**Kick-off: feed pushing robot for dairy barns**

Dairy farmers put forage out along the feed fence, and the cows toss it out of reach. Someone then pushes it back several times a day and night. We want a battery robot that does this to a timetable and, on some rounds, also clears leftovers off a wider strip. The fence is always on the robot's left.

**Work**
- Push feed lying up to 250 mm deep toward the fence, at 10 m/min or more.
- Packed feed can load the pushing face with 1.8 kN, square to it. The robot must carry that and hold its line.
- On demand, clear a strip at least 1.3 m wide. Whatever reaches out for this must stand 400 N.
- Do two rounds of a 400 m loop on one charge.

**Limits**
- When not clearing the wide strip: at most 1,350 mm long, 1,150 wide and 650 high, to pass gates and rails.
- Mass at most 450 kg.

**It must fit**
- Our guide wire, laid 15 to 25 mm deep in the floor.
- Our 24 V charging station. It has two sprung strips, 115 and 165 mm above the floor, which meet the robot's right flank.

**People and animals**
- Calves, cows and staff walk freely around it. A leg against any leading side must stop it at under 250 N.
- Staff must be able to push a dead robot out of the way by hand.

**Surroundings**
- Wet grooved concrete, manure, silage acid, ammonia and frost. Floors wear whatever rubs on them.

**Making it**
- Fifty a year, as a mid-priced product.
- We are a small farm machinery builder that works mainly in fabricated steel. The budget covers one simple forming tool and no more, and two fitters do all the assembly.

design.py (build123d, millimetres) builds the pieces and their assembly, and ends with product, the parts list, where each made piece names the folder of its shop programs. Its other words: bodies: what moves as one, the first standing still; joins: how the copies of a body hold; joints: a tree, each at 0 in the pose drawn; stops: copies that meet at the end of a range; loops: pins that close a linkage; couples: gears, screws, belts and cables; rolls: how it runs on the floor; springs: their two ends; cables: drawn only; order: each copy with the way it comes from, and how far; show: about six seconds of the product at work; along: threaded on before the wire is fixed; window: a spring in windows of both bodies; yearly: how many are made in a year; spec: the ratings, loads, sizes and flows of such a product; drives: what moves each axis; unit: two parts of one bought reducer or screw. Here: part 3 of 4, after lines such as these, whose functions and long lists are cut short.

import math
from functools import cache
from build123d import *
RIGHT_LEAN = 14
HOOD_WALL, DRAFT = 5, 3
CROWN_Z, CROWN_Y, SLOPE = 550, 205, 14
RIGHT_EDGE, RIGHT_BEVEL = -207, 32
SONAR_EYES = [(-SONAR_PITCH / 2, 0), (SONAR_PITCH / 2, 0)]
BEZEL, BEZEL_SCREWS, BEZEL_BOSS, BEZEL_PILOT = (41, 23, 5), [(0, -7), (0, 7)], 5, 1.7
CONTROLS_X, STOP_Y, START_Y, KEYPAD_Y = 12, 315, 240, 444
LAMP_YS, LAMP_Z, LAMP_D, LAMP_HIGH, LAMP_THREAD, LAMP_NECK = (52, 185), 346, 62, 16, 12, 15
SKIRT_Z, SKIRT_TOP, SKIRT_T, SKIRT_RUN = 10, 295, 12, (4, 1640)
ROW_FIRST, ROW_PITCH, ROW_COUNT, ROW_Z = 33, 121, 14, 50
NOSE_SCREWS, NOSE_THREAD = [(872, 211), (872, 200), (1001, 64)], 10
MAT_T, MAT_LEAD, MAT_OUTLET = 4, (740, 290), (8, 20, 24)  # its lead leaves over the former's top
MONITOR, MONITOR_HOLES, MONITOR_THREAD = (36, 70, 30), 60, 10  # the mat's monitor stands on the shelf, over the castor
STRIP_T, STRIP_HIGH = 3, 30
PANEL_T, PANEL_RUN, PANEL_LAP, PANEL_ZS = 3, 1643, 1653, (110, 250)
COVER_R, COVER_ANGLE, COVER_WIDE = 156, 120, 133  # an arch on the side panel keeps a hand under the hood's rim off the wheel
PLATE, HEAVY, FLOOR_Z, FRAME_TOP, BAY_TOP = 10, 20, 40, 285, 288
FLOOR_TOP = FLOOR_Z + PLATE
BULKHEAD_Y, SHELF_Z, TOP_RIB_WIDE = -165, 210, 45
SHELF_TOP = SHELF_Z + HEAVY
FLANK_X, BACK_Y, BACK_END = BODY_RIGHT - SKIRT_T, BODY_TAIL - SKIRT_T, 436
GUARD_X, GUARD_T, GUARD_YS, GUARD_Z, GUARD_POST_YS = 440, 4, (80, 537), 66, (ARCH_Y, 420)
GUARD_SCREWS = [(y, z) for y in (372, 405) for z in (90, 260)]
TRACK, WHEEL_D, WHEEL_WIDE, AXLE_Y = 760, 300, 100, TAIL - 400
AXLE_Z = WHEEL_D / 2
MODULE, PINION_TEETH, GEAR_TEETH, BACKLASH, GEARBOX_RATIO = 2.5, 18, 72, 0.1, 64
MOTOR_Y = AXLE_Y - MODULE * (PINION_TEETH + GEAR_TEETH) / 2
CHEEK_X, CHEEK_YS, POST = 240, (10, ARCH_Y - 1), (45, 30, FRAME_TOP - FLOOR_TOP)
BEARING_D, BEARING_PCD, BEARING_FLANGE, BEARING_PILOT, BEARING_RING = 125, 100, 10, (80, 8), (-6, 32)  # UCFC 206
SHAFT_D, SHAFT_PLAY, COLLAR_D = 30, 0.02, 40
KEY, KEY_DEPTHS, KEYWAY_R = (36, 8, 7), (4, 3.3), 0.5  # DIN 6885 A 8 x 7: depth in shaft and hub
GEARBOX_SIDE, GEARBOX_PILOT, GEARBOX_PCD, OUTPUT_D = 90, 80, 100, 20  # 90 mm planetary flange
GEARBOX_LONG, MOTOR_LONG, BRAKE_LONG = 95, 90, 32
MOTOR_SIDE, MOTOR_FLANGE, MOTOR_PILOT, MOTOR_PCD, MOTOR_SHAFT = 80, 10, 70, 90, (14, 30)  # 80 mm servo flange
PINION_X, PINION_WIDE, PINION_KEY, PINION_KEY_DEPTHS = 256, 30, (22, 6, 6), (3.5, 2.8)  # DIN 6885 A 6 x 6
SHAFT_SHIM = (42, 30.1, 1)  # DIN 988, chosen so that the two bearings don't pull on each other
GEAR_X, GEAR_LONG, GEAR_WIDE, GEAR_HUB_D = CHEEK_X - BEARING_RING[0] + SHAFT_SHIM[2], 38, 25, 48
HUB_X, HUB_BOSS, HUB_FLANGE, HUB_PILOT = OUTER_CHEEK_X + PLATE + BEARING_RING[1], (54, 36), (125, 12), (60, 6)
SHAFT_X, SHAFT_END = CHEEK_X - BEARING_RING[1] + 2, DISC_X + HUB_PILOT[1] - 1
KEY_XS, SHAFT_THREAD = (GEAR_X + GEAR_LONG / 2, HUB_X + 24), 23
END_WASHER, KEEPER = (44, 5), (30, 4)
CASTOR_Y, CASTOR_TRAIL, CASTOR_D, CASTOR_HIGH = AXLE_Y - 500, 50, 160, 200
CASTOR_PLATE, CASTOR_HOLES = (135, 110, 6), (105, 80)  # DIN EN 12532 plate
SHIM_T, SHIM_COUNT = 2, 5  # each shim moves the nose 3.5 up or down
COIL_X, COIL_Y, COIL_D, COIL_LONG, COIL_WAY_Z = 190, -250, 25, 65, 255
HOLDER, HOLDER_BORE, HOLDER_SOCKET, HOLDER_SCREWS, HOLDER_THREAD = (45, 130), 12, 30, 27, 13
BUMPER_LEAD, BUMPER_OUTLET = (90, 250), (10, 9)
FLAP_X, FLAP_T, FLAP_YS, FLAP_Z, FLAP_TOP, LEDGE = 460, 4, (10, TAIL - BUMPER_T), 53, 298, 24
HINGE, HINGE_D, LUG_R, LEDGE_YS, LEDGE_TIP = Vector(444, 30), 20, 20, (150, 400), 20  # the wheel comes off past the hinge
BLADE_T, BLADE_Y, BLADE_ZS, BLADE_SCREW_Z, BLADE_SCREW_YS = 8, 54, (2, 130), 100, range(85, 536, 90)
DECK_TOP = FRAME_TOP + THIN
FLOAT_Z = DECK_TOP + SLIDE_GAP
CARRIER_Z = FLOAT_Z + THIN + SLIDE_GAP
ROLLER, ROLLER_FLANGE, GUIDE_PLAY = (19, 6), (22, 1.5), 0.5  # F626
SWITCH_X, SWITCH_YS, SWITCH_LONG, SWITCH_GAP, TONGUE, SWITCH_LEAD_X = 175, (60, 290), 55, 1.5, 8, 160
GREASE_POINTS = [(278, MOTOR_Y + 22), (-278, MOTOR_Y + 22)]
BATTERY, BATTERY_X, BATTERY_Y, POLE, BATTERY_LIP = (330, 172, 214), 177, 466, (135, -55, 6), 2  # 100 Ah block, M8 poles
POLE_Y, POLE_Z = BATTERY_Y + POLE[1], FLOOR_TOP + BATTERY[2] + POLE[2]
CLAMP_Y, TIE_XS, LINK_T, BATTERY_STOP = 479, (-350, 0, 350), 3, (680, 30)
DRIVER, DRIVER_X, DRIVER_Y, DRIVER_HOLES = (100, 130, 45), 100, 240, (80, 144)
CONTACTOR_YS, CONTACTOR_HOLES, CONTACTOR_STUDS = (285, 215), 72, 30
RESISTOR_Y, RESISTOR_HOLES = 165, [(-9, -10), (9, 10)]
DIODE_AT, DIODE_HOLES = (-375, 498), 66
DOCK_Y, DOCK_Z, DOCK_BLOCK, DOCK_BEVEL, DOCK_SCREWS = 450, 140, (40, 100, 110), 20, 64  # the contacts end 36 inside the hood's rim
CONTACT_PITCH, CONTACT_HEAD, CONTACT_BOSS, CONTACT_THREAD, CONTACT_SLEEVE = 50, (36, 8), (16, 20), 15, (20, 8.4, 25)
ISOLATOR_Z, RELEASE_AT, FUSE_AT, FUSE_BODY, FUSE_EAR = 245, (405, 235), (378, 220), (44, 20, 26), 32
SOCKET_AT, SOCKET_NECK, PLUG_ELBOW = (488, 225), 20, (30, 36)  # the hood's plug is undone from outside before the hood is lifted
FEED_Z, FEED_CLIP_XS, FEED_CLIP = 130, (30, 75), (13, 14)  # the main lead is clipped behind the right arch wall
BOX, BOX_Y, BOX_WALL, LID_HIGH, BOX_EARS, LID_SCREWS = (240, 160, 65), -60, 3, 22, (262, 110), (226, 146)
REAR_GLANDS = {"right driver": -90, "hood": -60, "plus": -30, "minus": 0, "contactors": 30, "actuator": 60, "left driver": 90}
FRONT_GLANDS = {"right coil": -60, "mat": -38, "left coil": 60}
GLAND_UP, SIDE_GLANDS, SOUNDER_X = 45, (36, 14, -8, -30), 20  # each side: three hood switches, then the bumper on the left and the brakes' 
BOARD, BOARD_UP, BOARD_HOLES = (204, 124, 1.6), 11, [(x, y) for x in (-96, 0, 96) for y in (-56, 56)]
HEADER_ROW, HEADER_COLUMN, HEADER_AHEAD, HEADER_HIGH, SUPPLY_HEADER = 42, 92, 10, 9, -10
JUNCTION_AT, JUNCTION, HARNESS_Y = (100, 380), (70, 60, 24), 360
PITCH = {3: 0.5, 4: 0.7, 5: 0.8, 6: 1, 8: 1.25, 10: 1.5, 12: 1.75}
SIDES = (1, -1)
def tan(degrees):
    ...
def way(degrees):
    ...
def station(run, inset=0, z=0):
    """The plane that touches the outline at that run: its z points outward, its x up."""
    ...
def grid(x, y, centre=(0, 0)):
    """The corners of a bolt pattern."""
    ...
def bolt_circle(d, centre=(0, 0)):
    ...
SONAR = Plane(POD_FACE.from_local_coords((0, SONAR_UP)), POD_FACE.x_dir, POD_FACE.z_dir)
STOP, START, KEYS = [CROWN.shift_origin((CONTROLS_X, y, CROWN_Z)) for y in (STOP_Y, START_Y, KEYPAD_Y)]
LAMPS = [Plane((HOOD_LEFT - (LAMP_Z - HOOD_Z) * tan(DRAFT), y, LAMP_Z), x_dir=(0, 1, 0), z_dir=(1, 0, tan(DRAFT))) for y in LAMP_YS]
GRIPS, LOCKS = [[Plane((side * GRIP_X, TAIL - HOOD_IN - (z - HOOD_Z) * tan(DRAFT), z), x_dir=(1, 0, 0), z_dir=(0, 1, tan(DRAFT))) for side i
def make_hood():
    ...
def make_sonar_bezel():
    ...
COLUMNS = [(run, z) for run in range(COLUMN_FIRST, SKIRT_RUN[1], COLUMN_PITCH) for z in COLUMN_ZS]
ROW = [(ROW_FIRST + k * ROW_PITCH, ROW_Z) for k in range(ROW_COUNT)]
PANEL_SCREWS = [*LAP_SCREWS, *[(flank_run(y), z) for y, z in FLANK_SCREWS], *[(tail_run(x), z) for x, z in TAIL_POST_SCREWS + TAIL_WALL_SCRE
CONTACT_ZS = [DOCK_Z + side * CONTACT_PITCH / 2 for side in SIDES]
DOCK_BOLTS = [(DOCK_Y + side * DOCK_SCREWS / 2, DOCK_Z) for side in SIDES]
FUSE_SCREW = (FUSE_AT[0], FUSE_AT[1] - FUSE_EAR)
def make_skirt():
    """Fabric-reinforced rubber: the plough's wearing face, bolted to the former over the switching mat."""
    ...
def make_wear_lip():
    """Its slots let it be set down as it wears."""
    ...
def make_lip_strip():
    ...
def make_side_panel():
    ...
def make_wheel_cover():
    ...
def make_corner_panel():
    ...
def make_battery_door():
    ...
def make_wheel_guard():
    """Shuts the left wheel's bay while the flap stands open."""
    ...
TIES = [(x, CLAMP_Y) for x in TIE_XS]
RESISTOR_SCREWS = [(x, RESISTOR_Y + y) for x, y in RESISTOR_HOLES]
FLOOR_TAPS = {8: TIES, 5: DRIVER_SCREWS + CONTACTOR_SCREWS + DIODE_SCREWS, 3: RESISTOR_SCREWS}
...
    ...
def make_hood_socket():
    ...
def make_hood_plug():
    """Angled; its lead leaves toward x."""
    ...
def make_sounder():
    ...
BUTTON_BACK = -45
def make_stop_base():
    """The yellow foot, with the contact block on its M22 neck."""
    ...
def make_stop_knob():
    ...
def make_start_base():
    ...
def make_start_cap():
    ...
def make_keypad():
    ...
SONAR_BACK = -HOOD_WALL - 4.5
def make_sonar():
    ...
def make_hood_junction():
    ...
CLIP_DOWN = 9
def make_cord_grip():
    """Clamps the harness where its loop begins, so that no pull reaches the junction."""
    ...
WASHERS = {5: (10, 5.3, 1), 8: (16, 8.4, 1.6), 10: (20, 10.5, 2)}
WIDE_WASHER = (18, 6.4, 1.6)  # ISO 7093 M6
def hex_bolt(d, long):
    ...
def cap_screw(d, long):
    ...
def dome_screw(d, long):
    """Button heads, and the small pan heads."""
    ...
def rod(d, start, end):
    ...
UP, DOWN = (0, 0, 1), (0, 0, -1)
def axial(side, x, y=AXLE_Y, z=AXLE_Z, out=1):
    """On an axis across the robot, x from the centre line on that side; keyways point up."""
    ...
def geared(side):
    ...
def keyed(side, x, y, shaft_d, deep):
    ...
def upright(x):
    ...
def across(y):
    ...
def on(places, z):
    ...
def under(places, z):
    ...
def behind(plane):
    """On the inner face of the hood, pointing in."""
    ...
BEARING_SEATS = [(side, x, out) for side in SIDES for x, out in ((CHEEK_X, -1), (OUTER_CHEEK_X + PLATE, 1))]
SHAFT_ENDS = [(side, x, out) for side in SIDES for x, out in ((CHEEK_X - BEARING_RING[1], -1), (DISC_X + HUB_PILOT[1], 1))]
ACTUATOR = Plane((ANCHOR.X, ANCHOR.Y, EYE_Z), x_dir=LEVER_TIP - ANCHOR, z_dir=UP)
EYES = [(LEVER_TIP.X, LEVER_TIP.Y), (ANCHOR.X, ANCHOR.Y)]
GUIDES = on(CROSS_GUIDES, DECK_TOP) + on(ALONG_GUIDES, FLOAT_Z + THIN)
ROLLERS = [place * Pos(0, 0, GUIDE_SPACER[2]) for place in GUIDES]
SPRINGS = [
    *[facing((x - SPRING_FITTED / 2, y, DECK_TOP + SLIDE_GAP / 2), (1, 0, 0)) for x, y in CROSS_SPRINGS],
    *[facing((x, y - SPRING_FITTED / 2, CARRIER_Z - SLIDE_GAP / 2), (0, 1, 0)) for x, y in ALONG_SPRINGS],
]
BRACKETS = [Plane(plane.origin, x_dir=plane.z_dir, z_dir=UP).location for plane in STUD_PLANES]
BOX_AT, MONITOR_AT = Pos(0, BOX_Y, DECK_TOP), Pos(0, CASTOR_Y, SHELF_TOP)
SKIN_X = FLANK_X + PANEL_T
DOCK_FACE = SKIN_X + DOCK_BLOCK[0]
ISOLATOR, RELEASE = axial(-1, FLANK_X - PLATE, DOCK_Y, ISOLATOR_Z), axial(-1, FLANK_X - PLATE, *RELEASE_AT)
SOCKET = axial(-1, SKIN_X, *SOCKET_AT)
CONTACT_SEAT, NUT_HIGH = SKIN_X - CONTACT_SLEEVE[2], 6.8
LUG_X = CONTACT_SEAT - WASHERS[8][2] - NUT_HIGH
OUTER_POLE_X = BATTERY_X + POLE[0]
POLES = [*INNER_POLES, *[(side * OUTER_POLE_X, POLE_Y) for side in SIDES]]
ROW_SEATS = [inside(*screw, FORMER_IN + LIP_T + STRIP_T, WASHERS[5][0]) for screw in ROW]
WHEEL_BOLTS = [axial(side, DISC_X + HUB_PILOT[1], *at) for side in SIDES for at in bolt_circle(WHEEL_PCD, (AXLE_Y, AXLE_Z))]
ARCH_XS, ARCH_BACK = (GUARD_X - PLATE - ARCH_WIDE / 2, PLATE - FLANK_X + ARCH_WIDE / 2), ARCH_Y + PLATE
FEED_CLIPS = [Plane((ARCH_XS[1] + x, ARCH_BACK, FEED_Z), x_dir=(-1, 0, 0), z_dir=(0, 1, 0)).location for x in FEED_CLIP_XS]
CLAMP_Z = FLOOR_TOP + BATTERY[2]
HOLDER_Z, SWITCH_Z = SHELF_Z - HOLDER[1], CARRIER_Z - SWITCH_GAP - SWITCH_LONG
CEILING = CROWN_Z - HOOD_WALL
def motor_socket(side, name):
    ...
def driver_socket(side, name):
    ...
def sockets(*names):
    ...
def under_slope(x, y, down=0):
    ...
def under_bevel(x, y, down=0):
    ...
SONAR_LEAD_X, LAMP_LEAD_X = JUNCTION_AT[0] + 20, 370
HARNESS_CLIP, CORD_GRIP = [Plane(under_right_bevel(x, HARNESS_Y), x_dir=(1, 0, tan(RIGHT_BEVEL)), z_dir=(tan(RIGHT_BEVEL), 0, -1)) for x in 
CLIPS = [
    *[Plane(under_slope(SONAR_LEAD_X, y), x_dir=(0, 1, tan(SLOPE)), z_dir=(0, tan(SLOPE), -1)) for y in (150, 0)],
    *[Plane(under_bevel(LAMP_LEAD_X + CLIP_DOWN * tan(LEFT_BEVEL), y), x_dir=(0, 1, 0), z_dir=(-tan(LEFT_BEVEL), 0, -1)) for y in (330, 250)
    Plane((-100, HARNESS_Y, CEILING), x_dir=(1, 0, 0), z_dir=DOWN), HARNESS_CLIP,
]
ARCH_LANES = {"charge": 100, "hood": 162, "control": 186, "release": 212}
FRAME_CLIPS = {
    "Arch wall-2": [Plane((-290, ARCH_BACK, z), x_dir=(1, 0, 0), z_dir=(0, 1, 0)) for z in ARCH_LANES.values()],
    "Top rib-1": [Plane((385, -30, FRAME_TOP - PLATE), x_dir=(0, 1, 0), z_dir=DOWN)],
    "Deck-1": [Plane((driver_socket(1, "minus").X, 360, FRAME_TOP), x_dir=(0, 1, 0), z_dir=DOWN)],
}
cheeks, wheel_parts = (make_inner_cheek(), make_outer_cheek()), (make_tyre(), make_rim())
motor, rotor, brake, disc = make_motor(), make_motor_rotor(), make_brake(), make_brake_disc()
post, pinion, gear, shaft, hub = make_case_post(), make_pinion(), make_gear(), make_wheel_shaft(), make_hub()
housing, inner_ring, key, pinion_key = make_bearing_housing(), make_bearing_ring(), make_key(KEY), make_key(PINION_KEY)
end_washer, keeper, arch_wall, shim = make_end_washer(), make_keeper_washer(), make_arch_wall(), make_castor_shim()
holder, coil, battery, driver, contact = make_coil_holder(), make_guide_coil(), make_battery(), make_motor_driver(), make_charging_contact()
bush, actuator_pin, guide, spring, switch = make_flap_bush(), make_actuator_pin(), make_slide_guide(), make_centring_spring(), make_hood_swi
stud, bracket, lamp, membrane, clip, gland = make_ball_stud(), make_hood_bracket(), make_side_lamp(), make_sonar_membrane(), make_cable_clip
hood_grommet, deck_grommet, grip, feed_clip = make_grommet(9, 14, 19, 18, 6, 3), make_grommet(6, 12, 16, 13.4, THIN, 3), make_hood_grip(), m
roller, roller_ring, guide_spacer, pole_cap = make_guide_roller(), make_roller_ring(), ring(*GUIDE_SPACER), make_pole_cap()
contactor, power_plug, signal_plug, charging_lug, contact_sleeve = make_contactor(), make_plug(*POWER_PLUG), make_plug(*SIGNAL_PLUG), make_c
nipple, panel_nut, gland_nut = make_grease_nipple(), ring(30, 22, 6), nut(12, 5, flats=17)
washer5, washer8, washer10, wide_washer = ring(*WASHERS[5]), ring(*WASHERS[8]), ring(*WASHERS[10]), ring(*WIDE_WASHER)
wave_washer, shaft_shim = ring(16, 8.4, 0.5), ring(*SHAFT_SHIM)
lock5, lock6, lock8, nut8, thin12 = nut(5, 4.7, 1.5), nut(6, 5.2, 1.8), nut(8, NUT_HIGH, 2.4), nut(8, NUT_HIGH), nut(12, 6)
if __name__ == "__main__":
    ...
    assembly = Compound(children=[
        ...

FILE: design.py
        *[geared(side) * rotor for side in SIDES],  # Motor rotor
        *[geared(side) * place * cap_screw(5, 20) for side in SIDES for place in under(bolt_circle(MOTOR_PCD), MOTOR_FRONT - MOTOR_FLANGE)],  # Motor screw
        *[geared(side) * brake for side in SIDES],  # Brake
        *[geared(side) * disc for side in SIDES],  # Brake disc
        *[geared(side) * place * cap_screw(4, 40) for side in SIDES for place in under(BRAKE_SCREWS, BRAKE_FRONT - BRAKE_LONG)],  # Brake screw
        *[axial(side, CHEEK_X + PLATE, *at) * cap_screw(6, 20) for side in SIDES for at in GEARBOX_SCREWS],  # Gearbox screw
        *[keyed(side, PINION_X + PINION_WIDE / 2, MOTOR_Y, OUTPUT_D, PINION_KEY_DEPTHS[0]) * pinion_key for side in SIDES],  # Pinion key
        *[axial(side, PINION_X, MOTOR_Y) * pinion for side in SIDES],  # Pinion
        *[place * keeper for place in [axial(side, PINION_X + PINION_WIDE, MOTOR_Y) for side in SIDES] + under([HINGE_AT], FLOOR_Z)],  # Keeper washer
        *[axial(side, PINION_X + PINION_WIDE + KEEPER[1], MOTOR_Y) * dome_screw(6, 16) for side in SIDES],  # Pinion screw
        *[axial(side, x, out=out) * housing for side, x, out in BEARING_SEATS],  # Bearing housing
        *[axial(side, x, out=out) * inner_ring for side, x, out in BEARING_SEATS],  # Bearing ring
        *[axial(side, x + out * BEARING_FLANGE, *at, out) * washer10 for side, x, out in BEARING_SEATS for at in BEARING_BOLTS],  # Bearing washer
        *[axial(side, x + out * (BEARING_FLANGE + WASHERS[10][2]), *at, out) * hex_bolt(10, 25) for side, x, out in BEARING_SEATS for at in BEARING_BOLTS],  # Bearing bolt
        *[axial(side, SHAFT_X) * shaft for side in SIDES],  # Wheel shaft
        *[keyed(side, x, AXLE_Y, SHAFT_D, KEY_DEPTHS[0]) * key for side in SIDES for x in KEY_XS],  # Shaft key
        *[axial(side, GEAR_X) * gear for side in SIDES],  # Gear
        *[axial(side, GEAR_X - SHAFT_SHIM[2]) * shaft_shim for side in SIDES],  # Shaft shim
        *[axial(side, HUB_X) * hub for side in SIDES],  # Hub

        *[axial(side, x, out=out) * end_washer for side, x, out in SHAFT_ENDS],  # End washer
        *[axial(side, x + out * END_WASHER[1], out=out) * hex_bolt(10, 25) for side, x, out in SHAFT_ENDS],  # End bolt
        *[axial(side, TRACK / 2) * wheel_parts[0] for side in SIDES],  # Tyre
        *[axial(side, TRACK / 2) * wheel_parts[1] for side in SIDES],  # Rim
        *[place * washer10 for place in WHEEL_BOLTS],  # Wheel washer
        *[place * Pos(0, 0, WASHERS[10][2]) * hex_bolt(10, 20) for place in WHEEL_BOLTS],  # Wheel bolt
        *[Pos(0, CASTOR_Y, SHELF_Z - (k + 1) * SHIM_T) * shim for k in range(SHIM_COUNT)],  # Castor shim
        Pos(0, CASTOR_Y, 0) * make_castor_plate(),  # Castor plate-1
        Pos(0, CASTOR_Y, 0) * make_castor_fork(),  # Castor fork-1
        axial(1, 0, CASTOR_Y + CASTOR_TRAIL, CASTOR_D / 2) * make_castor_wheel(),  # Castor wheel-1
        *[place * washer10 for place in under(CASTOR_BOLTS, CASTOR_HIGH - CASTOR_PLATE[2])],  # Castor washer
        *[place * hex_bolt(10, 40) for place in under(CASTOR_BOLTS, CASTOR_HIGH - CASTOR_PLATE[2] - WASHERS[10][2])],  # Castor bolt
        *[place * holder for place in on(COILS, HOLDER_Z)],  # Coil holder
        *[place * coil for place in on(COILS, HOLDER_Z + HOLDER_SOCKET - COIL_LONG)],  # Guide coil
        *[place * HOLDER_SET_SCREW.location * rod(5, -10, 0) for place in on(COILS, HOLDER_Z)],  # Coil set screw
        *[place * cap_screw(5, 30) for place in on(COIL_SCREWS, SHELF_TOP)],  # Holder screw
        MONITOR_AT * make_mat_monitor(),  # Mat monitor-1
        *[MONITOR_AT * place * cap_screw(5, 12) for place in on(MONITOR_EARS, 4)],  # Monitor screw
        MONITOR_AT * MONITOR_SOCKET.location * signal_plug,  # Mat plug-1
        Location() * make_skirt_mat(),  # Skirt mat-1
        Location() * make_skirt(),  # Skirt-1
        Location() * make_wear_lip(),  # Wear lip-1
        Location() * make_lip_strip(),  # Lip strip-1
        *[station(run, 0, z).location * dome_screw(5, 45) for run, z in ROW],  # Lip screw
        *[place * washer5 for place in ROW_SEATS],  # Lip washer
        *[place * Pos(0, 0, WASHERS[5][2]) * lock5 for place in ROW_SEATS],  # Lip nut
        *[station(run, 0, z).location * dome_screw(8, 25) for run, z in COLUMNS],  # Skirt bolt
        *[station(run, 0, z).location * dome_screw(5, 20) for run, z in NOSE_SCREWS],  # Nose screw
        Location() * make_side_panel(),  # Side panel-1
        axial(-1, FLANK_X, out=-1) * Rot(0, 0, -COVER_ANGLE / 2) * make_wheel_cover(),  # Wheel cover-1
        Location() * make_corner_panel(),  # Corner panel-1
        Location() * make_battery_door(),  # Battery door-1
        *[station(run, SKIRT_T - PANEL_T, z).location * dome_screw(6, 12) for run, z in PANEL_SCREWS],  # Panel screw
        upright(GUARD_X) * make_wheel_guard(),  # Wheel guard-1
        *[axial(1, GUARD_X + GUARD_T, *at) * dome_screw(6, 12) for at in GUARD_SCREWS],  # Guard screw
        upright(WEB_X) * make_flap_carrier(),  # Flap carrier-1
        Pos(0, 0, LEVER_Z) * make_flap_lever(),  # Flap lever-1
        Pos(0, 0, FLAP_Z) * make_flap_rail(),  # Flap rail-1
        *[Pos(HINGE.X, HINGE.Y, z) * bush for z in (FLOOR_TOP, FRAME_TOP)],  # Flap bush
        upright(FLAP_X) * make_flap_blade(),  # Flap blade-1
        upright(FLAP_X + BLADE_T) * make_blade_strip(),  # Blade strip-1
        *[axial(1, FLAP_X + BLADE_T + STRIP_T, *at) * dome_screw(6, 25) for at in BLADE_SCREWS],  # Blade screw
        *[axial(1, WEB_X, *at, -1) * lock6 for at in BLADE_SCREWS],  # Blade nut
        Location() * make_bumper(),  # Bumper-1
        Pos(HINGE.X, HINGE.Y, HINGE_Z) * make_hinge_pin(),  # Hinge pin-1
        under([HINGE_AT], FLOOR_Z - KEEPER[1])[0] * hex_bolt(6, 16),  # Hinge bolt-1
        across(BACK_Y) * BUFFER_SEAT.location * make_buffer(),  # Buffer-1
        ACTUATOR.location * make_actuator_case(),  # Actuator case-1
        ACTUATOR.location * Pos(ROD_OUT, 0, 0) * make_actuator_rod(),  # Actuator rod-1
        *[place * wide_washer for place in on(EYES, LEVER_Z + PIN_TOP)],  # Eye washer
        *[place * hex_bolt(6, 12) for place in on(EYES, LEVER_Z + PIN_TOP + WIDE_WASHER[2])],  # Eye bolt
        *[Pos(side * BATTERY_X, BATTERY_Y, FLOOR_TOP) * battery for side in SIDES],  # Battery
        *[place * rod(8, -250, 0) for place in on(TIES, FLOOR_Z + 250)],  # Tie rod
        Pos(0, CLAMP_Y, CLAMP_Z) * make_battery_clamp(),  # Battery clamp-1
        *[place * washer8 for place in on(TIES, CLAMP_Z + PLATE)],  # Tie washer
        *[place * lock8 for place in on(TIES, CLAMP_Z + PLATE + WASHERS[8][2])],  # Tie nut
        Pos(0, POLE_Y, POLE_Z) * make_battery_link(),  # Battery link-1
        Pos(-OUTER_POLE_X, POLE_Y, POLE_Z) * make_terminal_fuse(),  # Main fuse-1
        Pos(OUTER_POLE_X, POLE_Y, POLE_Z) * Rot(0, 0, -90) * make_cable_lug(10),  # Minus lug-1
        *[place * wave_washer for place in on(POLES, POLE_Z + LINK_T)],  # Pole washer
        *[place * hex_bolt(8, 16) for place in on(POLES, POLE_Z + LINK_T + 0.5)],  # Pole bolt
        *[place * Rot(0, 0, turn) * pole_cap for place, turn in zip(on(POLES, POLE_Z), (180, 0, 180, 90))],  # Pole cap
        *[Pos(side * DRIVER_X, DRIVER_Y, FLOOR_TOP) * driver for side in SIDES],  # Motor driver
        *[place * power_plug for place in sockets("power")],  # Power plug
        *[place * signal_plug for place in sockets("hall", "brake", "signal")],  # Signal plug
        *[Pos(0, y, FLOOR_TOP) * contactor for y in CONTACTOR_YS],  # Contactor
        Pos(0, RESISTOR_Y, FLOOR_TOP) * make_precharge_resistor(),  # Precharge resistor-1
        *[place * dome_screw(3, 8) for place in on(RESISTOR_SCREWS, FLOOR_TOP + 2)],  # Resistor screw
        *[place * feed_clip for place in FEED_CLIPS],  # Feed clip
        *[place * Pos(0, FEED_CLIP[1], 2) * cap_screw(5, 10) for place in FEED_CLIPS],  # Clip screw
        Pos(*DIODE_AT, FLOOR_TOP) * make_charge_diode(),  # Charge diode-1
        *[place * cap_screw(5, 12) for place in on(FLOOR_TAPS[5], FLOOR_TOP + 4)],  # Floor screw
        ISOLATOR * make_isolator(),  # Isolator-1
        ISOLATOR * make_isolator_key(),  # Isolator key-1
        RELEASE * make_release_base(),  # Release base-1
        RELEASE * make_release_handle(),  # Release handle-1
        RELEASE * Pos(0, 0, PLATE + PANEL_T) * thin12,  # Release nut-1
        SOCKET * make_hood_socket(),  # Hood socket-1
        axial(-1, FLANK_X - PLATE, *SOCKET_AT, -1) * thin12,  # Socket nut-1
        SOCKET * make_hood_plug(),  # Hood plug-1
        axial(-1, FLANK_X - PLATE, *FUSE_AT, -1) * make_control_fuse(),  # Control fuse-1
        axial(-1, FLANK_X - PLATE - 4, *FUSE_SCREW, -1) * cap_screw(5, 12),  # Fuse screw-1
        *[place * panel_nut for place in (ISOLATOR * Pos(0, 0, PLATE + PANEL_T), behind(STOP), behind(START))],  # Panel nut
        Pos(-SKIN_X, DOCK_Y, DOCK_Z) * Rot(0, 0, 180) * make_charging_block(),  # Charging block-1
        *[axial(-1, DOCK_FACE, DOCK_Y, z) * contact for z in CONTACT_ZS],  # Charging contact
        *[axial(-1, DOCK_FACE - CONTACT_BOSS[1] + 12, DOCK_Y, z) * rod(8, -80, 0) for z in CONTACT_ZS],  # Contact stud
        *[axial(-1, SKIN_X, DOCK_Y, z, -1) * contact_sleeve for z in CONTACT_ZS],  # Contact sleeve
        *[axial(-1, CONTACT_SEAT, DOCK_Y, z, -1) * washer8 for z in CONTACT_ZS],  # Contact washer
        *[axial(-1, x, DOCK_Y, z, -1) * nut8 for x in (LUG_X + NUT_HIGH, LUG_X - LINK_T) for z in CONTACT_ZS],  # Contact nut
        *[axial(-1, LUG_X, DOCK_Y, z, -1) * Rot(0, 0, turn) * charging_lug for z, turn in zip(CONTACT_ZS, (0, 180))],  # Charging lug
        *[axial(-1, FLANK_X - PLATE, *at, -1) * hex_bolt(8, 30) for at in DOCK_BOLTS],  # Block bolt
        Pos(0, 0, FRAME_TOP) * make_deck(),  # Deck-1
        *[place * dome_screw(8, 16) for place in on(DECK_SCREWS, DECK_TOP)],  # Deck screw
        *[place * deck_grommet for place in on(SWITCH_WAYS, FRAME_TOP)],  # Deck grommet
        *[place * nipple for place in on(GREASE_POINTS, DECK_TOP)],  # Grease nipple
        *[place * switch for place in on(SWITCHES, SWITCH_Z)],  # Hood switch
        *[place * thin12 for place in on(SWITCHES, DECK_TOP) + under(SWITCHES, FRAME_TOP)],  # Switch nut
        BOX_AT * make_control_box(),  # Control box-1
        *[BOX_AT * at.location * gland for at in BOX_GLANDS],  # Gland
        BOX_AT * BOX_SOUNDER.location * make_sounder(),  # Sounder-1
        *[BOX_AT * at.offset(-BOX_WALL).location * Rot(180, 0, 0) * gland_nut for at in BOX_ENTRIES],  # Gland nut
        BOX_AT * Pos(0, 0, BOARD_UP) * make_controller_board(),  # Controller board-1
        *[BOX_AT * place * dome_screw(3, 8) for place in on(BOARD_HOLES, BOARD_UP + BOARD[2])],  # Board screw
        BOX_AT * Pos(0, 0, BOX[2]) * make_box_lid(),  # Box lid-1
        *[BOX_AT * place * cap_screw(4, 30) for place in on(grid(*LID_SCREWS), BOX[2] + LID_HIGH)],  # Lid screw
        *[place * cap_screw(5, 8) for place in on(BOX_SCREWS, DECK_TOP + BOX_WALL)],  # Box screw
        *[place * guide for place in GUIDES],  # Slide guide
        *[place * guide_spacer for place in GUIDES],  # Guide spacer
        *[place * roller_ring for place in ROLLERS],  # Roller ring
        *[place * roller for place in ROLLERS],  # Guide roller
        *[place * Pos(0, 0, ROLLER[1]) * dome_screw(6, 22) for place in ROLLERS],  # Guide screw
        *[at.location * spring for at in SPRINGS],  # Centring spring
        Pos(0, 0, FLOAT_Z) * make_float_plate(),  # Float plate-1
        Pos(0, 0, CARRIER_Z) * make_hood_carrier(),  # Hood carrier-1
        *[place * stud for place in BRACKETS],  # Ball stud
        Location() * make_hood(),  # Hood-1
        *[place * bracket for place in BRACKETS],  # Hood bracket
        *[place * Pos(0, 0, 13) * Rot(180, 0, 0) * hood_grommet for place in BRACKETS],  # Hood grommet
        *[at.location * grip for at in GRIPS],  # Hood grip
        *[at.location * wide_washer for at in LOCKS],  # Hood washer
        *[at.offset(WIDE_WASHER[2]).location * dome_screw(6, 16) for at in LOCKS],  # Hood screw
        STOP.location * make_stop_base(),  # Stop base-1
        STOP.location * make_stop_knob(),  # Stop knob-1
        START.location * make_start_base(),  # Start base-1
        START.location * make_start_cap(),  # Start cap-1
        KEYS.location * make_keypad(),  # Keypad-1
        *[at.location * lamp for at in LAMPS],  # Side lamp
        *[behind(at) * thin12 for at in LAMPS],  # Lamp nut
        SONAR.location * make_sonar_bezel(),  # Sonar bezel-1
        SONAR.location * make_sonar(),  # Sonar-1
        *[SONAR.location * place * membrane for place in on(SONAR_EYES, 0)],  # Sonar membrane
        *[SONAR.location * place * dome_screw(2.2, 13) for place in under(BEZEL_SCREWS, SONAR_BACK)],  # Sonar screw
        Pos(*JUNCTION_AT, CEILING) * make_hood_junction(),  # Hood junction-1
        CORD_GRIP.location * make_cord_grip(),  # Cord grip-1
        *[at.location * clip for places in (CLIPS, *FRAME_CLIPS.values()) for at in places],  # Cable clip
    ])


# ================================================================ Wiring

def run_of(body, d, *points, bend=3.4):
    """A cable's way along straight legs, with each corner rounded to that many diameters."""
    points = [Vector(point) for point in points]
    ways = [(b - a).normalized() for a, b in zip(points, points[1:])]
    stops = [(points[0], ways[0])]
    for corner, before, after in zip(points[1:], ways, ways[1:]):
        back = bend * d * tan(before.get_angle(after) / 2)
        stops += [(corner - before * back, before), (corner + after * back, after)]
    stops.append((points[-1], ways[-1]))
    return [[body, [round(v, 2) for v in point], [round(v, 3) for v in heading]] for point, heading in stops]


def cable(d, colour, *points, body="frame", **more):
    return {"d": d, "finish": f"{colour} rubber", "through": run_of(body, d, *points, **more)}


def plug_end(socket, name):
    return socket + Vector(0, 0, PLUGS[name][1])


def above(point, z):
    return Vector(point.X, point.Y, z)


GLAND_Z, HEADER_Z = DECK_TOP + GLAND_UP, DECK_TOP + BOARD_UP + BOARD[2] + HEADER_HIGH
LANE_Y = ARCH_BACK + CLIP_DOWN


def from_front(name, level):
    """From a header through a front gland and down into the bow."""
    x, y, drop = FRONT_GLANDS[name], BOX_Y - HEADER_ROW, BOX_Y - BOX_HALF[1] - 42
    return [(x, y, HEADER_Z), (x, y, GLAND_Z), (x, drop, GLAND_Z), (x, drop, level)]


def from_rear(name, to_y, header=None):
    """From a header through a rear gland and out over the hatch."""
    x, y = REAR_GLANDS[name], BOX_Y + HEADER_ROW
    return [(header or x, y, HEADER_Z), (x, y, GLAND_Z), (x, to_y, GLAND_Z)]


def from_side(side, gland_y, level):
    """From a header through a side gland and down through the deck."""
    start, drop, y = side * HEADER_COLUMN, side * SWITCH_LEAD_X, BOX_Y + gland_y
    return [(start, y - HEADER_AHEAD, HEADER_Z), (start, y, GLAND_Z), (drop, y, GLAND_Z), (drop, y, level)]


def drive_cables(side, hand):
    def lead(d, name, level):
        start, end = plug_end(motor_socket(side, name), name), plug_end(driver_socket(side, name), name)
        return cable(d, "black", start, above(start, level), above(end, level), end)

    signal, coil_x = plug_end(driver_socket(side, "signal"), "signal"), side * COIL_X
    lever_x, lane_z = side * (CHEEK_X + RELEASE_LEVER), ARCH_LANES["release"] + side * 2.5
    handle = Vector(PLATE - FLANK_X - RELEASE_BACK, RELEASE_AT[0], RELEASE_AT[1] + side * 2.5)
    found = [
        lead(12, "power", 294), lead(5, "hall", 258), lead(4, "brake", 268),
        cable(5, "grey", *from_rear(f"{hand} driver", 70), above(signal, GLAND_Z), signal),
        cable(5, "grey", *from_front(f"{hand} coil", COIL_WAY_Z), (coil_x, COIL_Y, COIL_WAY_Z), (coil_x, COIL_Y, HOLDER_Z + HOLDER_SOCKET)),
        cable(5, "black", (lever_x, MOTOR_Y, AXLE_Z + OUTLET_REACH), (lever_x, MOTOR_Y, lane_z + 40), (lever_x, LANE_Y, lane_z), (-335, LANE_Y, lane_z), handle + Vector(18, 0, 0), handle, bend=7),
    ]
    for gland_y, y, level in zip(SIDE_GLANDS, switch_ys(side), (235, 222, 209)):
        found.append(cable(4, "grey", *from_side(side, gland_y, level), (side * SWITCH_X, y, level), (side * SWITCH_X, y, SWITCH_Z)))
    return found


def power_cables():
    (first, second), stud, link_z = CONTACTOR_YS, CONTACTOR_STUDS / 2, FLOOR_TOP + DRIVER[2] + 8
    isolator_x, lug_x, feed_y = PLATE - FLANK_X - ISOLATOR_BACK, 4 - LUG_X, ARCH_BACK + FEED_CLIP[0] / 2
    fuse_y, fuse_z, (diode_x, diode_y), diode_z = POLE_Y + FUSE_STUD[0], POLE_Z + FUSE_STUD[1], DIODE_AT, FLOOR_TOP + 42
    holder_x, (holder_y, holder_z), charge_z, control_z = PLATE - FLANK_X + FUSE_BODY[2] / 2, FUSE_AT, ARCH_LANES["charge"], ARCH_LANES["control"]
    plus, minus = [[driver_socket(side, name) for side in SIDES] for name in ("plus", "minus")]
    return [
        cable(8, "red", (-OUTER_POLE_X - 4, fuse_y, fuse_z), (-342, fuse_y, fuse_z), (-379, DOCK_Y + 15, ISOLATOR_Z), (isolator_x, DOCK_Y + 15, ISOLATOR_Z)),
        cable(8, "red", (isolator_x, DOCK_Y - 15, ISOLATOR_Z), (-367, DOCK_Y - 15, ISOLATOR_Z), (-367, DOCK_Y - 15, 185), (-367, feed_y, FEED_Z), (stud, feed_y, FEED_Z), (stud, first + 4, FEED_Z)),
        cable(8, "red", (-stud, first - 4, FEED_Z), (-stud, second + 4, FEED_Z)),
        cable(6, "red", (stud + 4, second, FEED_Z), (45, second, FEED_Z), above(plus[0], FEED_Z + 5), plus[0]),
        cable(6, "red", (stud, second, FEED_Z + 8), (stud, second, 170), above(plus[1], 170), plus[1]),
        *[cable(3, "red", (side * 24, RESISTOR_Y, FLOOR_TOP + 8), (side * 38, RESISTOR_Y, FLOOR_TOP + 8), (side * 38, RESISTOR_Y, FEED_Z), (side * stud, second - 20, FEED_Z), (side * stud, second - 4, FEED_Z))
          for side in SIDES],
        cable(8, "black", (OUTER_POLE_X - 32, POLE_Y, POLE_Z + 5), (minus[0].X, POLE_Y, POLE_Z + 5), above(minus[0], POLE_Z + 5), minus[0]),
        cable(6, "black", (minus[0].X, minus[0].Y + 4, link_z), (minus[0].X, 324, link_z), (minus[1].X, 324, link_z), (minus[1].X, minus[1].Y + 4, link_z)),
        cable(4, "red", *from_rear("plus", 150, SUPPLY_HEADER - 2.5), (REAR_GLANDS["plus"], 250, control_z + 5), (REAR_GLANDS["plus"], LANE_Y, control_z),
              (-380, LANE_Y, control_z), (-400, holder_y, holder_z - 10), (holder_x + FUSE_BODY[2] / 2, holder_y, holder_z - 10)),
        cable(4, "red", (isolator_x - 8, DOCK_Y - 15, ISOLATOR_Z + 4), (isolator_x - 8, DOCK_Y - 15, 270), (holder_x, holder_y, 270), (holder_x, holder_y, holder_z + FUSE_BODY[0] / 2)),
        cable(4, "black", *from_rear("minus", 130, SUPPLY_HEADER + 2.5), (0, 200, 260), above(minus[1], 260), minus[1]),
        cable(5, "grey", *from_rear("contactors", 130), (0, first - 42, 230), (0, first - 42, 80), (0, first - 22, 80)),
        cable(4, "grey", (stud, first - 22, 95), (stud, second + 22, 95)),
        cable(6, "red", (lug_x, DOCK_Y + 32, CONTACT_ZS[0]), (lug_x, diode_y + 15, CONTACT_ZS[0]), (diode_x, diode_y - 13, 115), (diode_x, diode_y - 13, diode_z)),
        cable(6, "red", (diode_x, diode_y + 13, diode_z), (diode_x, diode_y + 13, 200), (isolator_x - 8, diode_y + 13, ISOLATOR_Z), (isolator_x - 8, DOCK_Y + 19, ISOLATOR_Z)),
        cable(6, "black", (lug_x, DOCK_Y - 32, CONTACT_ZS[1]), (lug_x, DOCK_Y - 42, CONTACT_ZS[1]), (lug_x, LANE_Y, charge_z), (-DRIVER_X, LANE_Y, charge_z),
              (-DRIVER_X, minus[1].Y, charge_z), (minus[1].X - 4, minus[1].Y, charge_z)),
    ]


def stop_cables():
    """The leads of the brakes' switches, of the hood's socket, and of the skirt's mat and its monitor."""
    x, z, half, lane_z = CHEEK_X + RELEASE_LEVER, AXLE_Z + BRAKE_SWITCH_UP, BRAKE_SWITCH[1] / 2, ARCH_LANES["hood"]
    hood_x, turn_x = REAR_GLANDS["hood"], 55 - FLANK_X
    mat_end, mat_plug = MAT_BACK.offset(-MAT_OUTLET[2]), MONITOR_AT.position + MONITOR_SOCKET.offset(SIGNAL_PLUG[1]).origin
    monitor_end = Vector(0, CASTOR_Y + MONITOR[1] / 2, mat_plug.Z)
    return [
        cable(4, "grey", mat_end.origin, mat_end.offset(-20).origin, mat_plug - Vector(0, 20, 0), mat_plug),
        cable(5, "grey", *from_front("mat", monitor_end.Z), monitor_end + Vector(0, 30, 0), monitor_end),
        cable(4, "grey", *from_side(-1, SIDE_GLANDS[-1], z), (-x, 0, z), (-x, MOTOR_Y - half, z)),
        cable(4, "grey", (-x, MOTOR_Y + half, z), (-x, MOTOR_Y + half + 25, z), (x, MOTOR_Y + half + 25, z), (x, MOTOR_Y + half, z)),
        cable(6, "grey", *from_rear("hood", 150), (hood_x, 290, 200), (hood_x, LANE_Y, lane_z), (turn_x + 6, LANE_Y, lane_z), (turn_x, 430, 185), (turn_x, *SOCKET_AT), (SOCKET_NECK - SKIN_X, *SOCKET_AT)),
    ]


def box_cables():
    """The sounder's two wires, inside the box."""
    return [cable(1.5, colour, (x, BOX_Y - HEADER_ROW, HEADER_Z), (x, BOX_Y - HEADER_ROW, GLAND_Z), (x, BOX_Y - BOX_HALF[1] + 8, GLAND_Z))
            for colour, x in (("red", SOUNDER_X - 1.25), ("black", SOUNDER_X + 1.25))]

def slack_cables():
    """The three leads that cross a joint."""
    wall, outlet_at = BOX_Y + BOX_HALF[1], ACTUATOR.from_local_coords(ACTUATOR_OUTLET)
    actuator = run_of("frame", 6, *from_rear("actuator", wall + 40))
    actuator += [["frame", [130, 200, 365], [0.6, 0.8, 0]], ["actuator", [*(outlet_at - ACTUATOR.y_dir * 30)], [*ACTUATOR.y_dir]], ["actuator", [*outlet_at], [*ACTUATOR.y_dir]]]

    clip, behind_web, (lead_y, lead_z) = FRAME_CLIPS["Top rib-1"][0].offset(CLIP_DOWN).origin, WEB_X - 5, BUMPER_LEAD
    bumper = run_of("frame", 4, *from_side(1, SIDE_GLANDS[-1], clip.Z), (clip.X, BOX_Y + SIDE_GLANDS[-1], clip.Z), clip + Vector(0, 10, 0))
    bumper += [["frame", [380, 2, 225], [0, 0, -1]], ["frame", [400, 24, 200], [0.8, 0.5, 0.3]], ["flap", [424, 46, 240], [0.5, 0.6, 0.6]],
               ["flap", [behind_web, lead_y - 16, lead_z], [0, 1, 0]], ["flap", [behind_web, lead_y - BUMPER_OUTLET[0] / 2, lead_z], [0, 1, 0]]]

    level, ridge = CEILING - CLIP_DOWN, RIGHT_EDGE + (HOOD_WALL + CLIP_DOWN) * tan(RIGHT_BEVEL / 2)
    plug_x, plug_y, plug_z = -SKIN_X - PLUG_ELBOW[0], SOCKET_AT[0], SOCKET_AT[1] + PLUG_ELBOW[1]
    harness = run_of("hood", 6, (JUNCTION_AT[0] - JUNCTION[0] / 2, HARNESS_Y, level), (ridge, HARNESS_Y, level), CORD_GRIP.from_local_coords((-10, 0, CLIP_DOWN)), bend=24)
    harness += [["hood", [plug_x, HARNESS_Y - 20, 320], [0, 0, -1]], ["frame", [plug_x, 405, 280], [0, 1, 0]], ["frame", [plug_x, 462, 310], [0, 1, 0]],
                ["frame", [plug_x, plug_y, plug_z + 20], [*DOWN]], ["frame", [plug_x, plug_y, plug_z], [*DOWN]]]
    return [{"d": d, "finish": "black rubber", "through": through} for d, through in ((6, actuator), (4, bumper), (6, harness))]


def hood_cables():
    (x, y), level, low = JUNCTION_AT, CEILING - 12, CROWN_Z + BUTTON_BACK
    front, left, back = y - JUNCTION[1] / 2, x + JUNCTION[0] / 2, y + JUNCTION[1] / 2
    sonar, sonar_in = SONAR.from_local_coords((0, 0, SONAR_BACK)), SONAR.z_dir * -1
    found = [
        cable(4, "grey", (x - 20, front, level), (x - 20, STOP_Y, level), (x - 20, STOP_Y, low - 22), (CONTROLS_X, STOP_Y, low - 22), (CONTROLS_X, STOP_Y, low), body="hood"),
        cable(4, "grey", (x, front, level), (x, START_Y, level), (x, START_Y, low - 22), (CONTROLS_X, START_Y, low - 22), (CONTROLS_X, START_Y, low), body="hood"),
        cable(4, "grey", (x - 20, back, level), (x - 20, KEYPAD_Y, level), (x - 20, KEYPAD_Y, low), (CONTROLS_X, KEYPAD_Y, low), (CONTROLS_X, KEYPAD_Y, CROWN_Z - 18), body="hood"),
        cable(4, "grey", (SONAR_LEAD_X, front, level), (SONAR_LEAD_X, 250, level), under_slope(SONAR_LEAD_X, 190, CLIP_DOWN), under_slope(SONAR_LEAD_X, -60, CLIP_DOWN),
              under_slope(-30, -100, 25), sonar + sonar_in * 70, sonar, body="hood"),
    ]
    for lamp_at, shift, lane in zip(LAMPS, (2.5, -2.5), (y + 20, y)):
        tip, turn = lamp_at.offset(-LAMP_NECK).origin, lamp_at.offset(-LAMP_NECK - 15).origin
        found.append(cable(4, "grey", (left, lane, level), (210, lane, level), under_bevel(LAMP_LEAD_X + shift, lane, CLIP_DOWN),
                           under_bevel(LAMP_LEAD_X + shift, 220, CLIP_DOWN), (turn.X - 3, turn.Y, 430), turn, tip, body="hood"))
    return found


# ================================================================ Product

BLUE, GREY = "#2380e2", "dark grey paint"
STEEL, STRONG_STEEL, STAINLESS = "mild steel S235", "structural steel S355", "stainless steel 304"
MOTOR, BRAKE = "brushless motor 24 V 350 W 3000 rpm 1.1 Nm with Hall sensors, IP65", "spring-applied brake 24 V 12 W 2 Nm with hand release and an NC microswitch on its lever"
GEARBOX = "planetary gearbox 64:1, 90 mm flange, sealed"
BEARING, WHEEL = "piloted flange bearing unit UCFC 206, sealed, with set screws", "lugged solid rubber wheel 300 x 100 on a steel rim"
CASTOR = "swivel castor 160 x 50, polyurethane, sealed ball races, 300 kg"
ACTUATOR_UNIT = "linear actuator 24 V 5 A 2500 N, 200 stroke, self-locking to 5000 N, with adjustable limit switches, potentiometer and hand crank, IP66"
ROLLER_UNIT, RELEASE_UNIT = "flanged ball bearing F626 2RS, stainless", "twist-lock pull control with two Bowden cables"
STOP_UNIT, START_UNIT = "emergency stop button 22 mm, latching, two NC contacts, 24 V", "lit push button 22 mm, 24 V"
ISOLATOR_UNIT, SONAR_UNIT = "battery isolator switch 48 V 150 A with key", "twin ultrasonic range sensor 5 V, sealed"
ENCLOSURE = "polycarbonate enclosure IP65 240 x 160 x 87 with lid gasket, drilled for glands"


def made(material, finish, *names, **more):
    return {name: {"folder": name.lower().replace(" ", "_"), "material": material, "finish": finish, **more} for name in names}


def bought(what, finish, grams, *threads, **more):
    return {"bought": what, "finish": finish, "grams": grams, **({"threads": list(threads)} if threads else {}), **more}


def thread(male, d, start, end, pitch=None):
    return {"male": male, "d": d, "pitch": pitch or PITCH[d], "from": [*start], "to": [*end]}


def tapped(d, places, start, end):
    return [thread(False, d, (x, y, start), (x, y, end)) for x, y in places]


def neck(d, start, end, pitch=None):
    return thread(True, d, (0, 0, start), (0, 0, end), pitch)


def standard(what, *names, finish="stainless steel"):
    return {name: {"bought": what, "finish": finish} for name in names}


def sockets_of(*names):
    """The threads of the sockets on a motor or brake."""
    return [thread(True, PLUGS[name][0], *[(x, 0, MOTOR_OUTLETS[name] - CHEEK_X) for x in (OUTLET_REACH, OUTLET_REACH - PLUG_THREAD)], 1) for name in names]


def plug(what, size, grams):
    return bought(what, "black plastic", grams, thread(False, size[0], (0, 0, -PLUG_THREAD), (0, 0, 0), 1))


def self_locking(head, d, long, grams, *names):
    return {name: bought(f"{head} screw M{d} x {long}, self-locking with a DIN 267-27 patch", "zinc steel", grams, neck(d, 0, -long)) for name in names}


def copies(name, count, first=1):
    return [f"{name}-{k}" for k in range(first, first + count)]


def of_side(side, name, count=1):
    """That side's copies of a piece of the drive; the left ones come first."""
    return copies(name, count, 1 if side == 1 else count + 1)


def put(names, come_from=None, travel=60):
    names = [names] if isinstance(names, str) else names
    return {"put": names, **({"from": [round(v, 4) for v in come_from], "travel": travel} if come_from else {})}


def each(names, planes, sign=1, travel=45):
    """Fasteners that each come in along their own axis."""
    return [put(name, plane.z_dir * sign, travel) for name, plane in zip(names, planes)]


def from_below(name, plane):
    """Behind the wear lip, a washer or nut comes up from below."""
    return {"put": [name], "path": [[*plane.z_dir * -12], [0, 0, -ROW_Z - 10]]}


def slide_steps(plate, first, spring):
    """One of the hood's two slides, with its four guides from that one on."""
    spacers, pads, rings, rollers, screws = [copies(name, 4, first) for name in ("Guide spacer", "Slide guide", "Roller ring", "Guide roller", "Guide screw")]
    return [put(pads, UP), put(spacers, UP), put(copies("Centring spring", 2, spring), UP), put(plate, UP), *[put([*pair], UP) for pair in zip(rings, rollers)], put(screws, UP)]


def drive_group(side, name):
    out, inward = (side, 0, 0), (-side, 0, 0)

    def one(piece):
        return of_side(side, piece)[0]

    def bearing(k, come_from):
        return [
            put([of_side(side, "Bearing housing", 2)[k], of_side(side, "Bearing ring", 2)[k]], come_from, 100),
            put(of_side(side, "Bearing washer", 8)[4 * k:4 * k + 4], come_from),
            put(of_side(side, "Bearing bolt", 8)[4 * k:4 * k + 4], come_from),
        ]

    keys, washers, ends, bolts = [of_side(side, piece, count) for piece, count in (("Shaft key", 2), ("End washer", 2), ("End bolt", 2), ("Cheek bolt", 8))]
    return {"group": f"{name} drive", "steps": [
        put(one("Inner cheek")),
        put([one(piece) for piece in ("Gearbox", "Gearbox input", "Gearbox output")], inward, 70), put(of_side(side, "Gearbox screw", 4), out),
        put([one("Motor"), one("Motor rotor")], inward), put(of_side(side, "Motor screw", 4), inward, 120),
        put([one("Brake"), one("Brake disc")], inward), put(of_side(side, "Brake screw", 3), inward),
        put(one("Pinion key"), UP, 20), put(one("Pinion"), out), put(one("Keeper washer"), out), put(one("Pinion screw"), out),
        *bearing(0, inward),
        {"group": f"{name} shaft", "steps": [put(one("Wheel shaft")), put(keys[0], UP, 20), put(one("Gear"), inward, 100), put(one("Shaft shim"), inward)]},
        put(f"@{name} shaft", out, 110),
        put(washers[0], inward, 20), put(ends[0], inward),
        put(of_side(side, "Case post", 2), out), put(bolts[:4], inward), put(of_side(side, "Case dowel", 2), out, 70),
        put(one("Outer cheek"), out, 110), put(bolts[4:], out),
        *bearing(1, out),
        put(keys[1], UP, 20), put(one("Hub"), out), put(washers[1], out), put(ends[1], out),
    ]}


def drive_bodies(side, name):
    return {
        f"{name} wheel": [copy for piece, count in (("Wheel shaft", 1), ("Shaft key", 2), ("Gear", 1), ("Shaft shim", 1), ("Hub", 1), ("Bearing ring", 2), ("End washer", 2), ("End bolt", 2),
                                                    ("Tyre", 1), ("Rim", 1), ("Wheel washer", 4), ("Wheel bolt", 4)) for copy in of_side(side, piece, count)],
        f"{name} pinion": [of_side(side, piece)[0] for piece in ("Gearbox output", "Pinion key", "Pinion", "Keeper washer", "Pinion screw")],
        f"{name} rotor": [of_side(side, piece)[0] for piece in ("Motor rotor", "Gearbox input", "Brake disc")],
    }


def hinge(name, parent, at, axis, **more):
    return {"name": name, "type": "hinge", "on": parent, "moves": name, "at": [*at], "axis": [*axis], **more}


NAMED_SIDES = ((1, "left"), (-1, "right"))
HOOD_COPIES = [
    "Hood carrier-1", *copies("Ball stud", 4), "Hood-1", *copies("Hood bracket", 4), *copies("Hood grommet", 4), *copies("Hood grip", 2), *copies("Hood washer", 2), *copies("Hood screw", 2),
    "Stop base-1", "Stop knob-1", "Start base-1", "Start cap-1", *copies("Panel nut", 2, 2),
    "Keypad-1", *copies("Side lamp", 2), *copies("Lamp nut", 2), "Sonar bezel-1", "Sonar-1", *copies("Sonar membrane", 2), *copies("Sonar screw", 2), "Hood junction-1", "Cord grip-1", *copies("Cable clip", len(CLIPS)),
]
FLAP_COPIES = [
    "Flap carrier-1", "Flap lever-1", "Flap rail-1", "Actuator pin-1", *copies("Flap bush", 2), "Flap blade-1", "Blade strip-1", *copies("Blade screw", 6), *copies("Blade nut", 6),
    "Bumper-1", "Eye washer-1", "Eye bolt-1",
]
# MIG fillet welds, stitched along the former and the flap's web
WELDS = [
    ("Bulkhead-1", "Floor plate-1"), ("Bow shelf-1", "Bulkhead-1"), ("Top rib-1", "Bulkhead-1"),
    ("Bow former-1", "Bow shelf-1"), ("Bow former-1", "Top rib-1"),
    ("Tail wall-1", "Floor plate-1"), ("Tail post-1", "Floor plate-1"), ("Flank post-1", "Floor plate-1"), ("Guard post-1", "Floor plate-1"), ("Battery stop-1", "Floor plate-1"),
    ("Arch wall-1", "Floor plate-1"), ("Arch wall-1", "Guard post-1"), ("Arch wall-2", "Floor plate-1"), ("Arch wall-2", "Flank post-1"),
    ("Anchor gusset-1", "Floor plate-1"), ("Anchor gusset-1", "Tail wall-1"), ("Anchor gusset-1", "Arch wall-1"),
    ("Anchor plate-1", "Anchor gusset-1"), ("Anchor plate-1", "Tail wall-1"), ("Actuator pin-2", "Anchor plate-1"),
    ("Flap lever-1", "Flap carrier-1"), ("Flap rail-1", "Flap carrier-1"), ("Actuator pin-1", "Flap lever-1"),
    ("Wheel cover-1", "Side panel-1"),
    ("Tail skid-1", "Floor plate-1"), ("Tail skid-2", "Floor plate-1"),
]
BOW_WAY = way(270 + RIGHT_LEAN / 2)
ROW_PLANES, COLUMN_PLANES = [station(run) for run, _ in ROW], [station(run) for run, _ in COLUMNS]
LEFT, RIGHT = (1, 0, 0), (-1, 0, 0)
FRAME_CLIP_HOSTS = [host for host, places in FRAME_CLIPS.items() for _ in places]
FRAME_CLIP_NAMES = copies("Cable clip", len(FRAME_CLIP_HOSTS), len(CLIPS) + 1)
WHEEL_SPEED = 3000 * 6 / (GEARBOX_RATIO * GEAR_TEETH / PINION_TEETH)

product = {
    "name": "RPF 1000 feed pushing robot",
    "yearly": 50,
    "pieces": {
        **made(STEEL, GREY, "Floor plate", threads=tapped(8, TIES, PLATE, 0)),
        **made(STEEL, GREY, "Bulkhead", "Bow shelf", "Top rib", "Bow former", "Tail wall", "Tail post", "Flank post", "Guard post", "Anchor gusset", "Anchor plate",
               "Arch wall", "Battery stop", "Tail skid", "Wheel guard", "Deck", "Battery clamp"),
        **made(STRONG_STEEL, GREY, "Actuator pin"),
        **made(STRONG_STEEL, f"{BLUE} paint", "Flap lever"),
        **made(STEEL, "zinc steel", "Inner cheek", "Outer cheek", "Case post", "End washer", "Keeper washer", "Castor shim", "Float plate", "Hood carrier"),
        **made(STEEL, f"{BLUE} paint", "Side panel", "Wheel cover", "Corner panel", "Battery door", "Flap carrier", "Flap rail"),
        **made("steel C45", "zinc steel", "Wheel shaft", "Hub"),
        **made("case-hardening steel 16MnCr5", "blackened steel", "Pinion", "Gear"),
        **made(STAINLESS, "stainless steel", "Lip strip", "Blade strip", "Hinge pin", "Centring spring"),
        **made("ABS", f"{BLUE} plastic", "Hood"),
        **made("ABS", "black plastic", "Hood bracket", "Hood grip"),
        **made("rubber NR", "#15171c rubber", "Skirt"),
        **made("rubber NR", "black rubber", "Wear lip", "Flap blade"),
        **made("acetal (POM)", "white plastic", "Flap bush"),
        **made("PTFE", "white plastic", "Slide guide"),
        **made("acetal (POM)", "black plastic", "Coil holder", "Charging block"),
        **made("PA12", "black plastic", "Sonar bezel"),
        **made("brass C360", "brass", "Charging contact", threads=tapped(8, [(0, 0)], -CONTACT_BOSS[1], CONTACT_THREAD - CONTACT_BOSS[1])),
        **made("copper", "black paint", "Battery link"),
        **made("FR4", "green plastic", "Controller board"),
        "Gearbox": bought(GEARBOX, "aluminium", 2800, *tapped(6, bolt_circle(GEARBOX_PCD), 0, -14), *tapped(5, bolt_circle(MOTOR_PCD), MOTOR_FRONT, MOTOR_FRONT + 14)),
        "Gearbox input": bought(GEARBOX, "steel", 110),
        "Gearbox output": bought(GEARBOX, "steel", 450, *tapped(6, [(0, 0)], OUTPUT_END, OUTPUT_END - 16)),
        "Motor": bought(MOTOR, "black paint", 1800, *tapped(4, BRAKE_SCREWS, BRAKE_FRONT, BRAKE_FRONT + 12), *sockets_of("power", "hall")),
        "Motor rotor": bought(MOTOR, "steel", 700),
        "Brake": bought(BRAKE, "zinc steel", 750, *sockets_of("brake")),
        "Brake disc": bought(BRAKE, "steel", 50),
        "Release base": bought(RELEASE_UNIT, "zinc steel", 70, neck(12, 0, 22, 1), neck(6, 33, 45)),
        "Release handle": bought("T-handle 50 with M6 bush", "red plastic", 15, *tapped(6, [(0, 0)], 33, 45)),
        "Bearing housing": bought(BEARING, "green paint", 1000, material="cast iron"),
        "Bearing ring": bought(BEARING, "steel", 200),
        "Shaft key": bought("parallel key DIN 6885 A 8 x 7 x 36", "steel", 15),
        "Pinion key": bought("parallel key DIN 6885 A 6 x 6 x 22", "steel", 6),
        "Tyre": bought(WHEEL, "black rubber", 3200, material="rubber"),
        "Rim": bought(WHEEL, "grey paint", 3600),
        "Castor plate": bought(CASTOR, "zinc steel", 1100),
        "Castor fork": bought(CASTOR, "zinc steel", 1500),
        "Castor wheel": bought(CASTOR, "#b5651d plastic", 2200),
        "Actuator case": bought(ACTUATOR_UNIT, "aluminium", 3700),
        "Actuator rod": bought(ACTUATOR_UNIT, "stainless steel", 700),
        "Buffer": bought("rubber buffer 20 x 20 with M6 stud", "black rubber", 15, neck(6, 0, -10), material="rubber"),
        "Battery": bought("sealed AGM lead-acid battery 12 V 100 Ah", "grey plastic", 31000, *tapped(8, [(side * POLE[0], POLE[1]) for side in SIDES], BATTERY[2] + POLE[2], BATTERY[2] - 10)),
        "Pole cap": bought("insulating push-on cap for an M8 battery terminal", "black rubber", 5, material="rubber"),
        "Main fuse": bought("battery terminal fuse 58 V 60 A in its holder", "red plastic", 70),
        "Control fuse": bought("blade fuse 32 V 10 A in a sealed holder", "black plastic", 30),
        "Minus lug": bought("ring cable lug 16 mm2 M8", "tin", 12),
        "Charging lug": bought("ring cable lug 6 mm2 M8", "tin", 8),
        "Motor driver": bought("brushless motor driver 24 V 30 A with current sensing, two safe-torque-off inputs, a safe creep input for each direction, brake output and CAN, potted IP67", "black paint", 900,
                               *[thread(True, d, *[(*DRIVER_SOCKETS[name], DRIVER[2] + SOCKET_HIGH - down) for down in (0, PLUG_THREAD)], 1) for name, (d, _) in PLUGS.items()]),
        "Power plug": plug("keyed cable plug M20, 3 poles 30 A, IP67", POWER_PLUG, 45),
        "Signal plug": plug("keyed cable plug M12, IP67", SIGNAL_PLUG, 15),
        "Contactor": bought("DC contactor 24 V 100 A with mirror contact, sealed", "black plastic", 400),
        "Precharge resistor": bought("aluminium-housed resistor 22 ohm 25 W", "aluminium", 15),
        "Bumper": bought("pressure-sensitive foam safety bumper switch 24 V, two NC chains, 10 kPa, 30 thick, made to shape, with a polyurethane skin", f"{BLUE} plastic", 600, material="foam"),
        "Skirt mat": bought("four-wire safety switching mat 24 V, 25 kPa, 4 thick, made to shape, sealed in rubber, IP67", "#15171c rubber", 2200, material="rubber"),
        "Mat monitor": bought("safety mat monitor 24 V 1 W, 10 ms, with two safe outputs and a signal contact, potted IP67", "black plastic", 120,
                              thread(True, SIGNAL_PLUG[0], MONITOR_SOCKET.origin, MONITOR_SOCKET.offset(-PLUG_THREAD).origin, 1)),
        "Mat plug": plug("keyed cable plug M12, 4 poles, IP67", SIGNAL_PLUG, 15),
        "Sounder": bought("piezo sounder 24 V 90 dB, panel mounting, IP65", "black plastic", 12, neck(12, 0, -8, 1.5)),
        "Charge diode": bought("Schottky blocking diode module 60 V 40 A", "black plastic", 90),
        "Isolator": bought(ISOLATOR_UNIT, "black plastic", 160, neck(22, 0, 24, 1.5)),
        "Isolator key": bought(ISOLATOR_UNIT, "red plastic", 10),
        "Control box": bought(ENCLOSURE, "light grey plastic", 420, *tapped(4, grid(*LID_SCREWS), BOX[2], BOX[2] - 12), *tapped(3, BOARD_HOLES, BOARD_UP, BOARD_UP - 7), material="PC"),
        "Gland nut": bought("lock nut M12 x 1.5, polyamide", "grey plastic", 1, thread(False, 12, (0, 0, 0), (0, 0, 5), 1.5)),
        "Box lid": bought(f"lid of {ENCLOSURE}", "light grey plastic", 200, material="PC"),
        "Hood socket": bought("keyed panel socket M12, 17 poles, with lead, IP67", "nickel", 25, neck(12, 0, -SOCKET_NECK, 1), neck(12, 4, 14, 1)),
        "Hood plug": bought("keyed angled cable plug M12, 17 poles, IP67", "black plastic", 25, thread(False, 12, (0, 0, 6), (0, 0, 14), 1)),
        "Guide coil": bought("potted ferrite pickup coil 10 mH, 25 x 65", "black plastic", 90),
        "Hood switch": bought("inductive proximity switch M12, 24 V PNP, 4 mm", "nickel", 30, neck(12, 5, SWITCH_LONG, 1)),
        "Ball stud": bought("ball stud 10 mm with collar and M6 shank", "zinc steel", 16, neck(6, 0, -7)),
        "Grease nipple": bought("flush grease nipple DIN 3405 A M6", "zinc steel", 3, neck(6, 0, -5.5)),
        "Shaft shim": bought("shim ring DIN 988 30 x 42 x 1", "steel", 5),
        "Guide roller": bought(ROLLER_UNIT, "stainless steel", 6),
        "Roller ring": bought(ROLLER_UNIT, "stainless steel", 3),
        "Guide spacer": bought("spacer sleeve 10 x 6.4 x 10", "stainless steel", 4),
        "Contact sleeve": bought("nylon spacer sleeve 20 x 8.4 x 25", "white plastic", 7, material="PA6"),
        "Lifting eye": bought("lifting eye bolt DIN 580 M12, 340 kg", "zinc steel", 180, neck(12, 0, -20.5)),
        "Hood grommet": bought("rubber mounting grommet 9 x 14 x 6, flanges 18 and 19", "black rubber", 3, material="rubber"),
        "Deck grommet": bought("rubber cable grommet 6 x 12 x 6", "black rubber", 1, material="rubber"),
        "Stop base": bought(STOP_UNIT, "#f2c21a plastic", 45, neck(22, 0, -16, 1.5)),
        "Stop knob": bought(STOP_UNIT, "#c8202c plastic", 15),
        "Start base": bought(START_UNIT, "black plastic", 25, neck(22, 0, -16, 1.5)),
        "Start cap": bought(START_UNIT, "white plastic", 4),
        "Panel nut": bought("panel nut M22 x 1.5", "black plastic", 3, thread(False, 22, (0, 0, 0), (0, 0, 6), 1.5)),
        "Keypad": bought("self-adhesive touch keypad with display, 5 V, serial, 144 x 130", "#ece9ec plastic", 70),
        "Side lamp": bought("opal dome lamp with LEDs, 24 V 2 W, IP67", "#efeee6 plastic", 40, neck(LAMP_THREAD, 0, -LAMP_NECK, 1)),
        "Sonar": bought(SONAR_UNIT, "aluminium", 20),
        "Sonar membrane": bought(SONAR_UNIT, "black plastic", 0.2),
        "Hood junction": bought("self-adhesive sealed junction block, six ways", "grey plastic", 90),
        "Cable clip": bought("self-adhesive cable clip", "black plastic", 2),
        "Cord grip": bought("bonded cord grip for a 6 mm cable", "black plastic", 5),
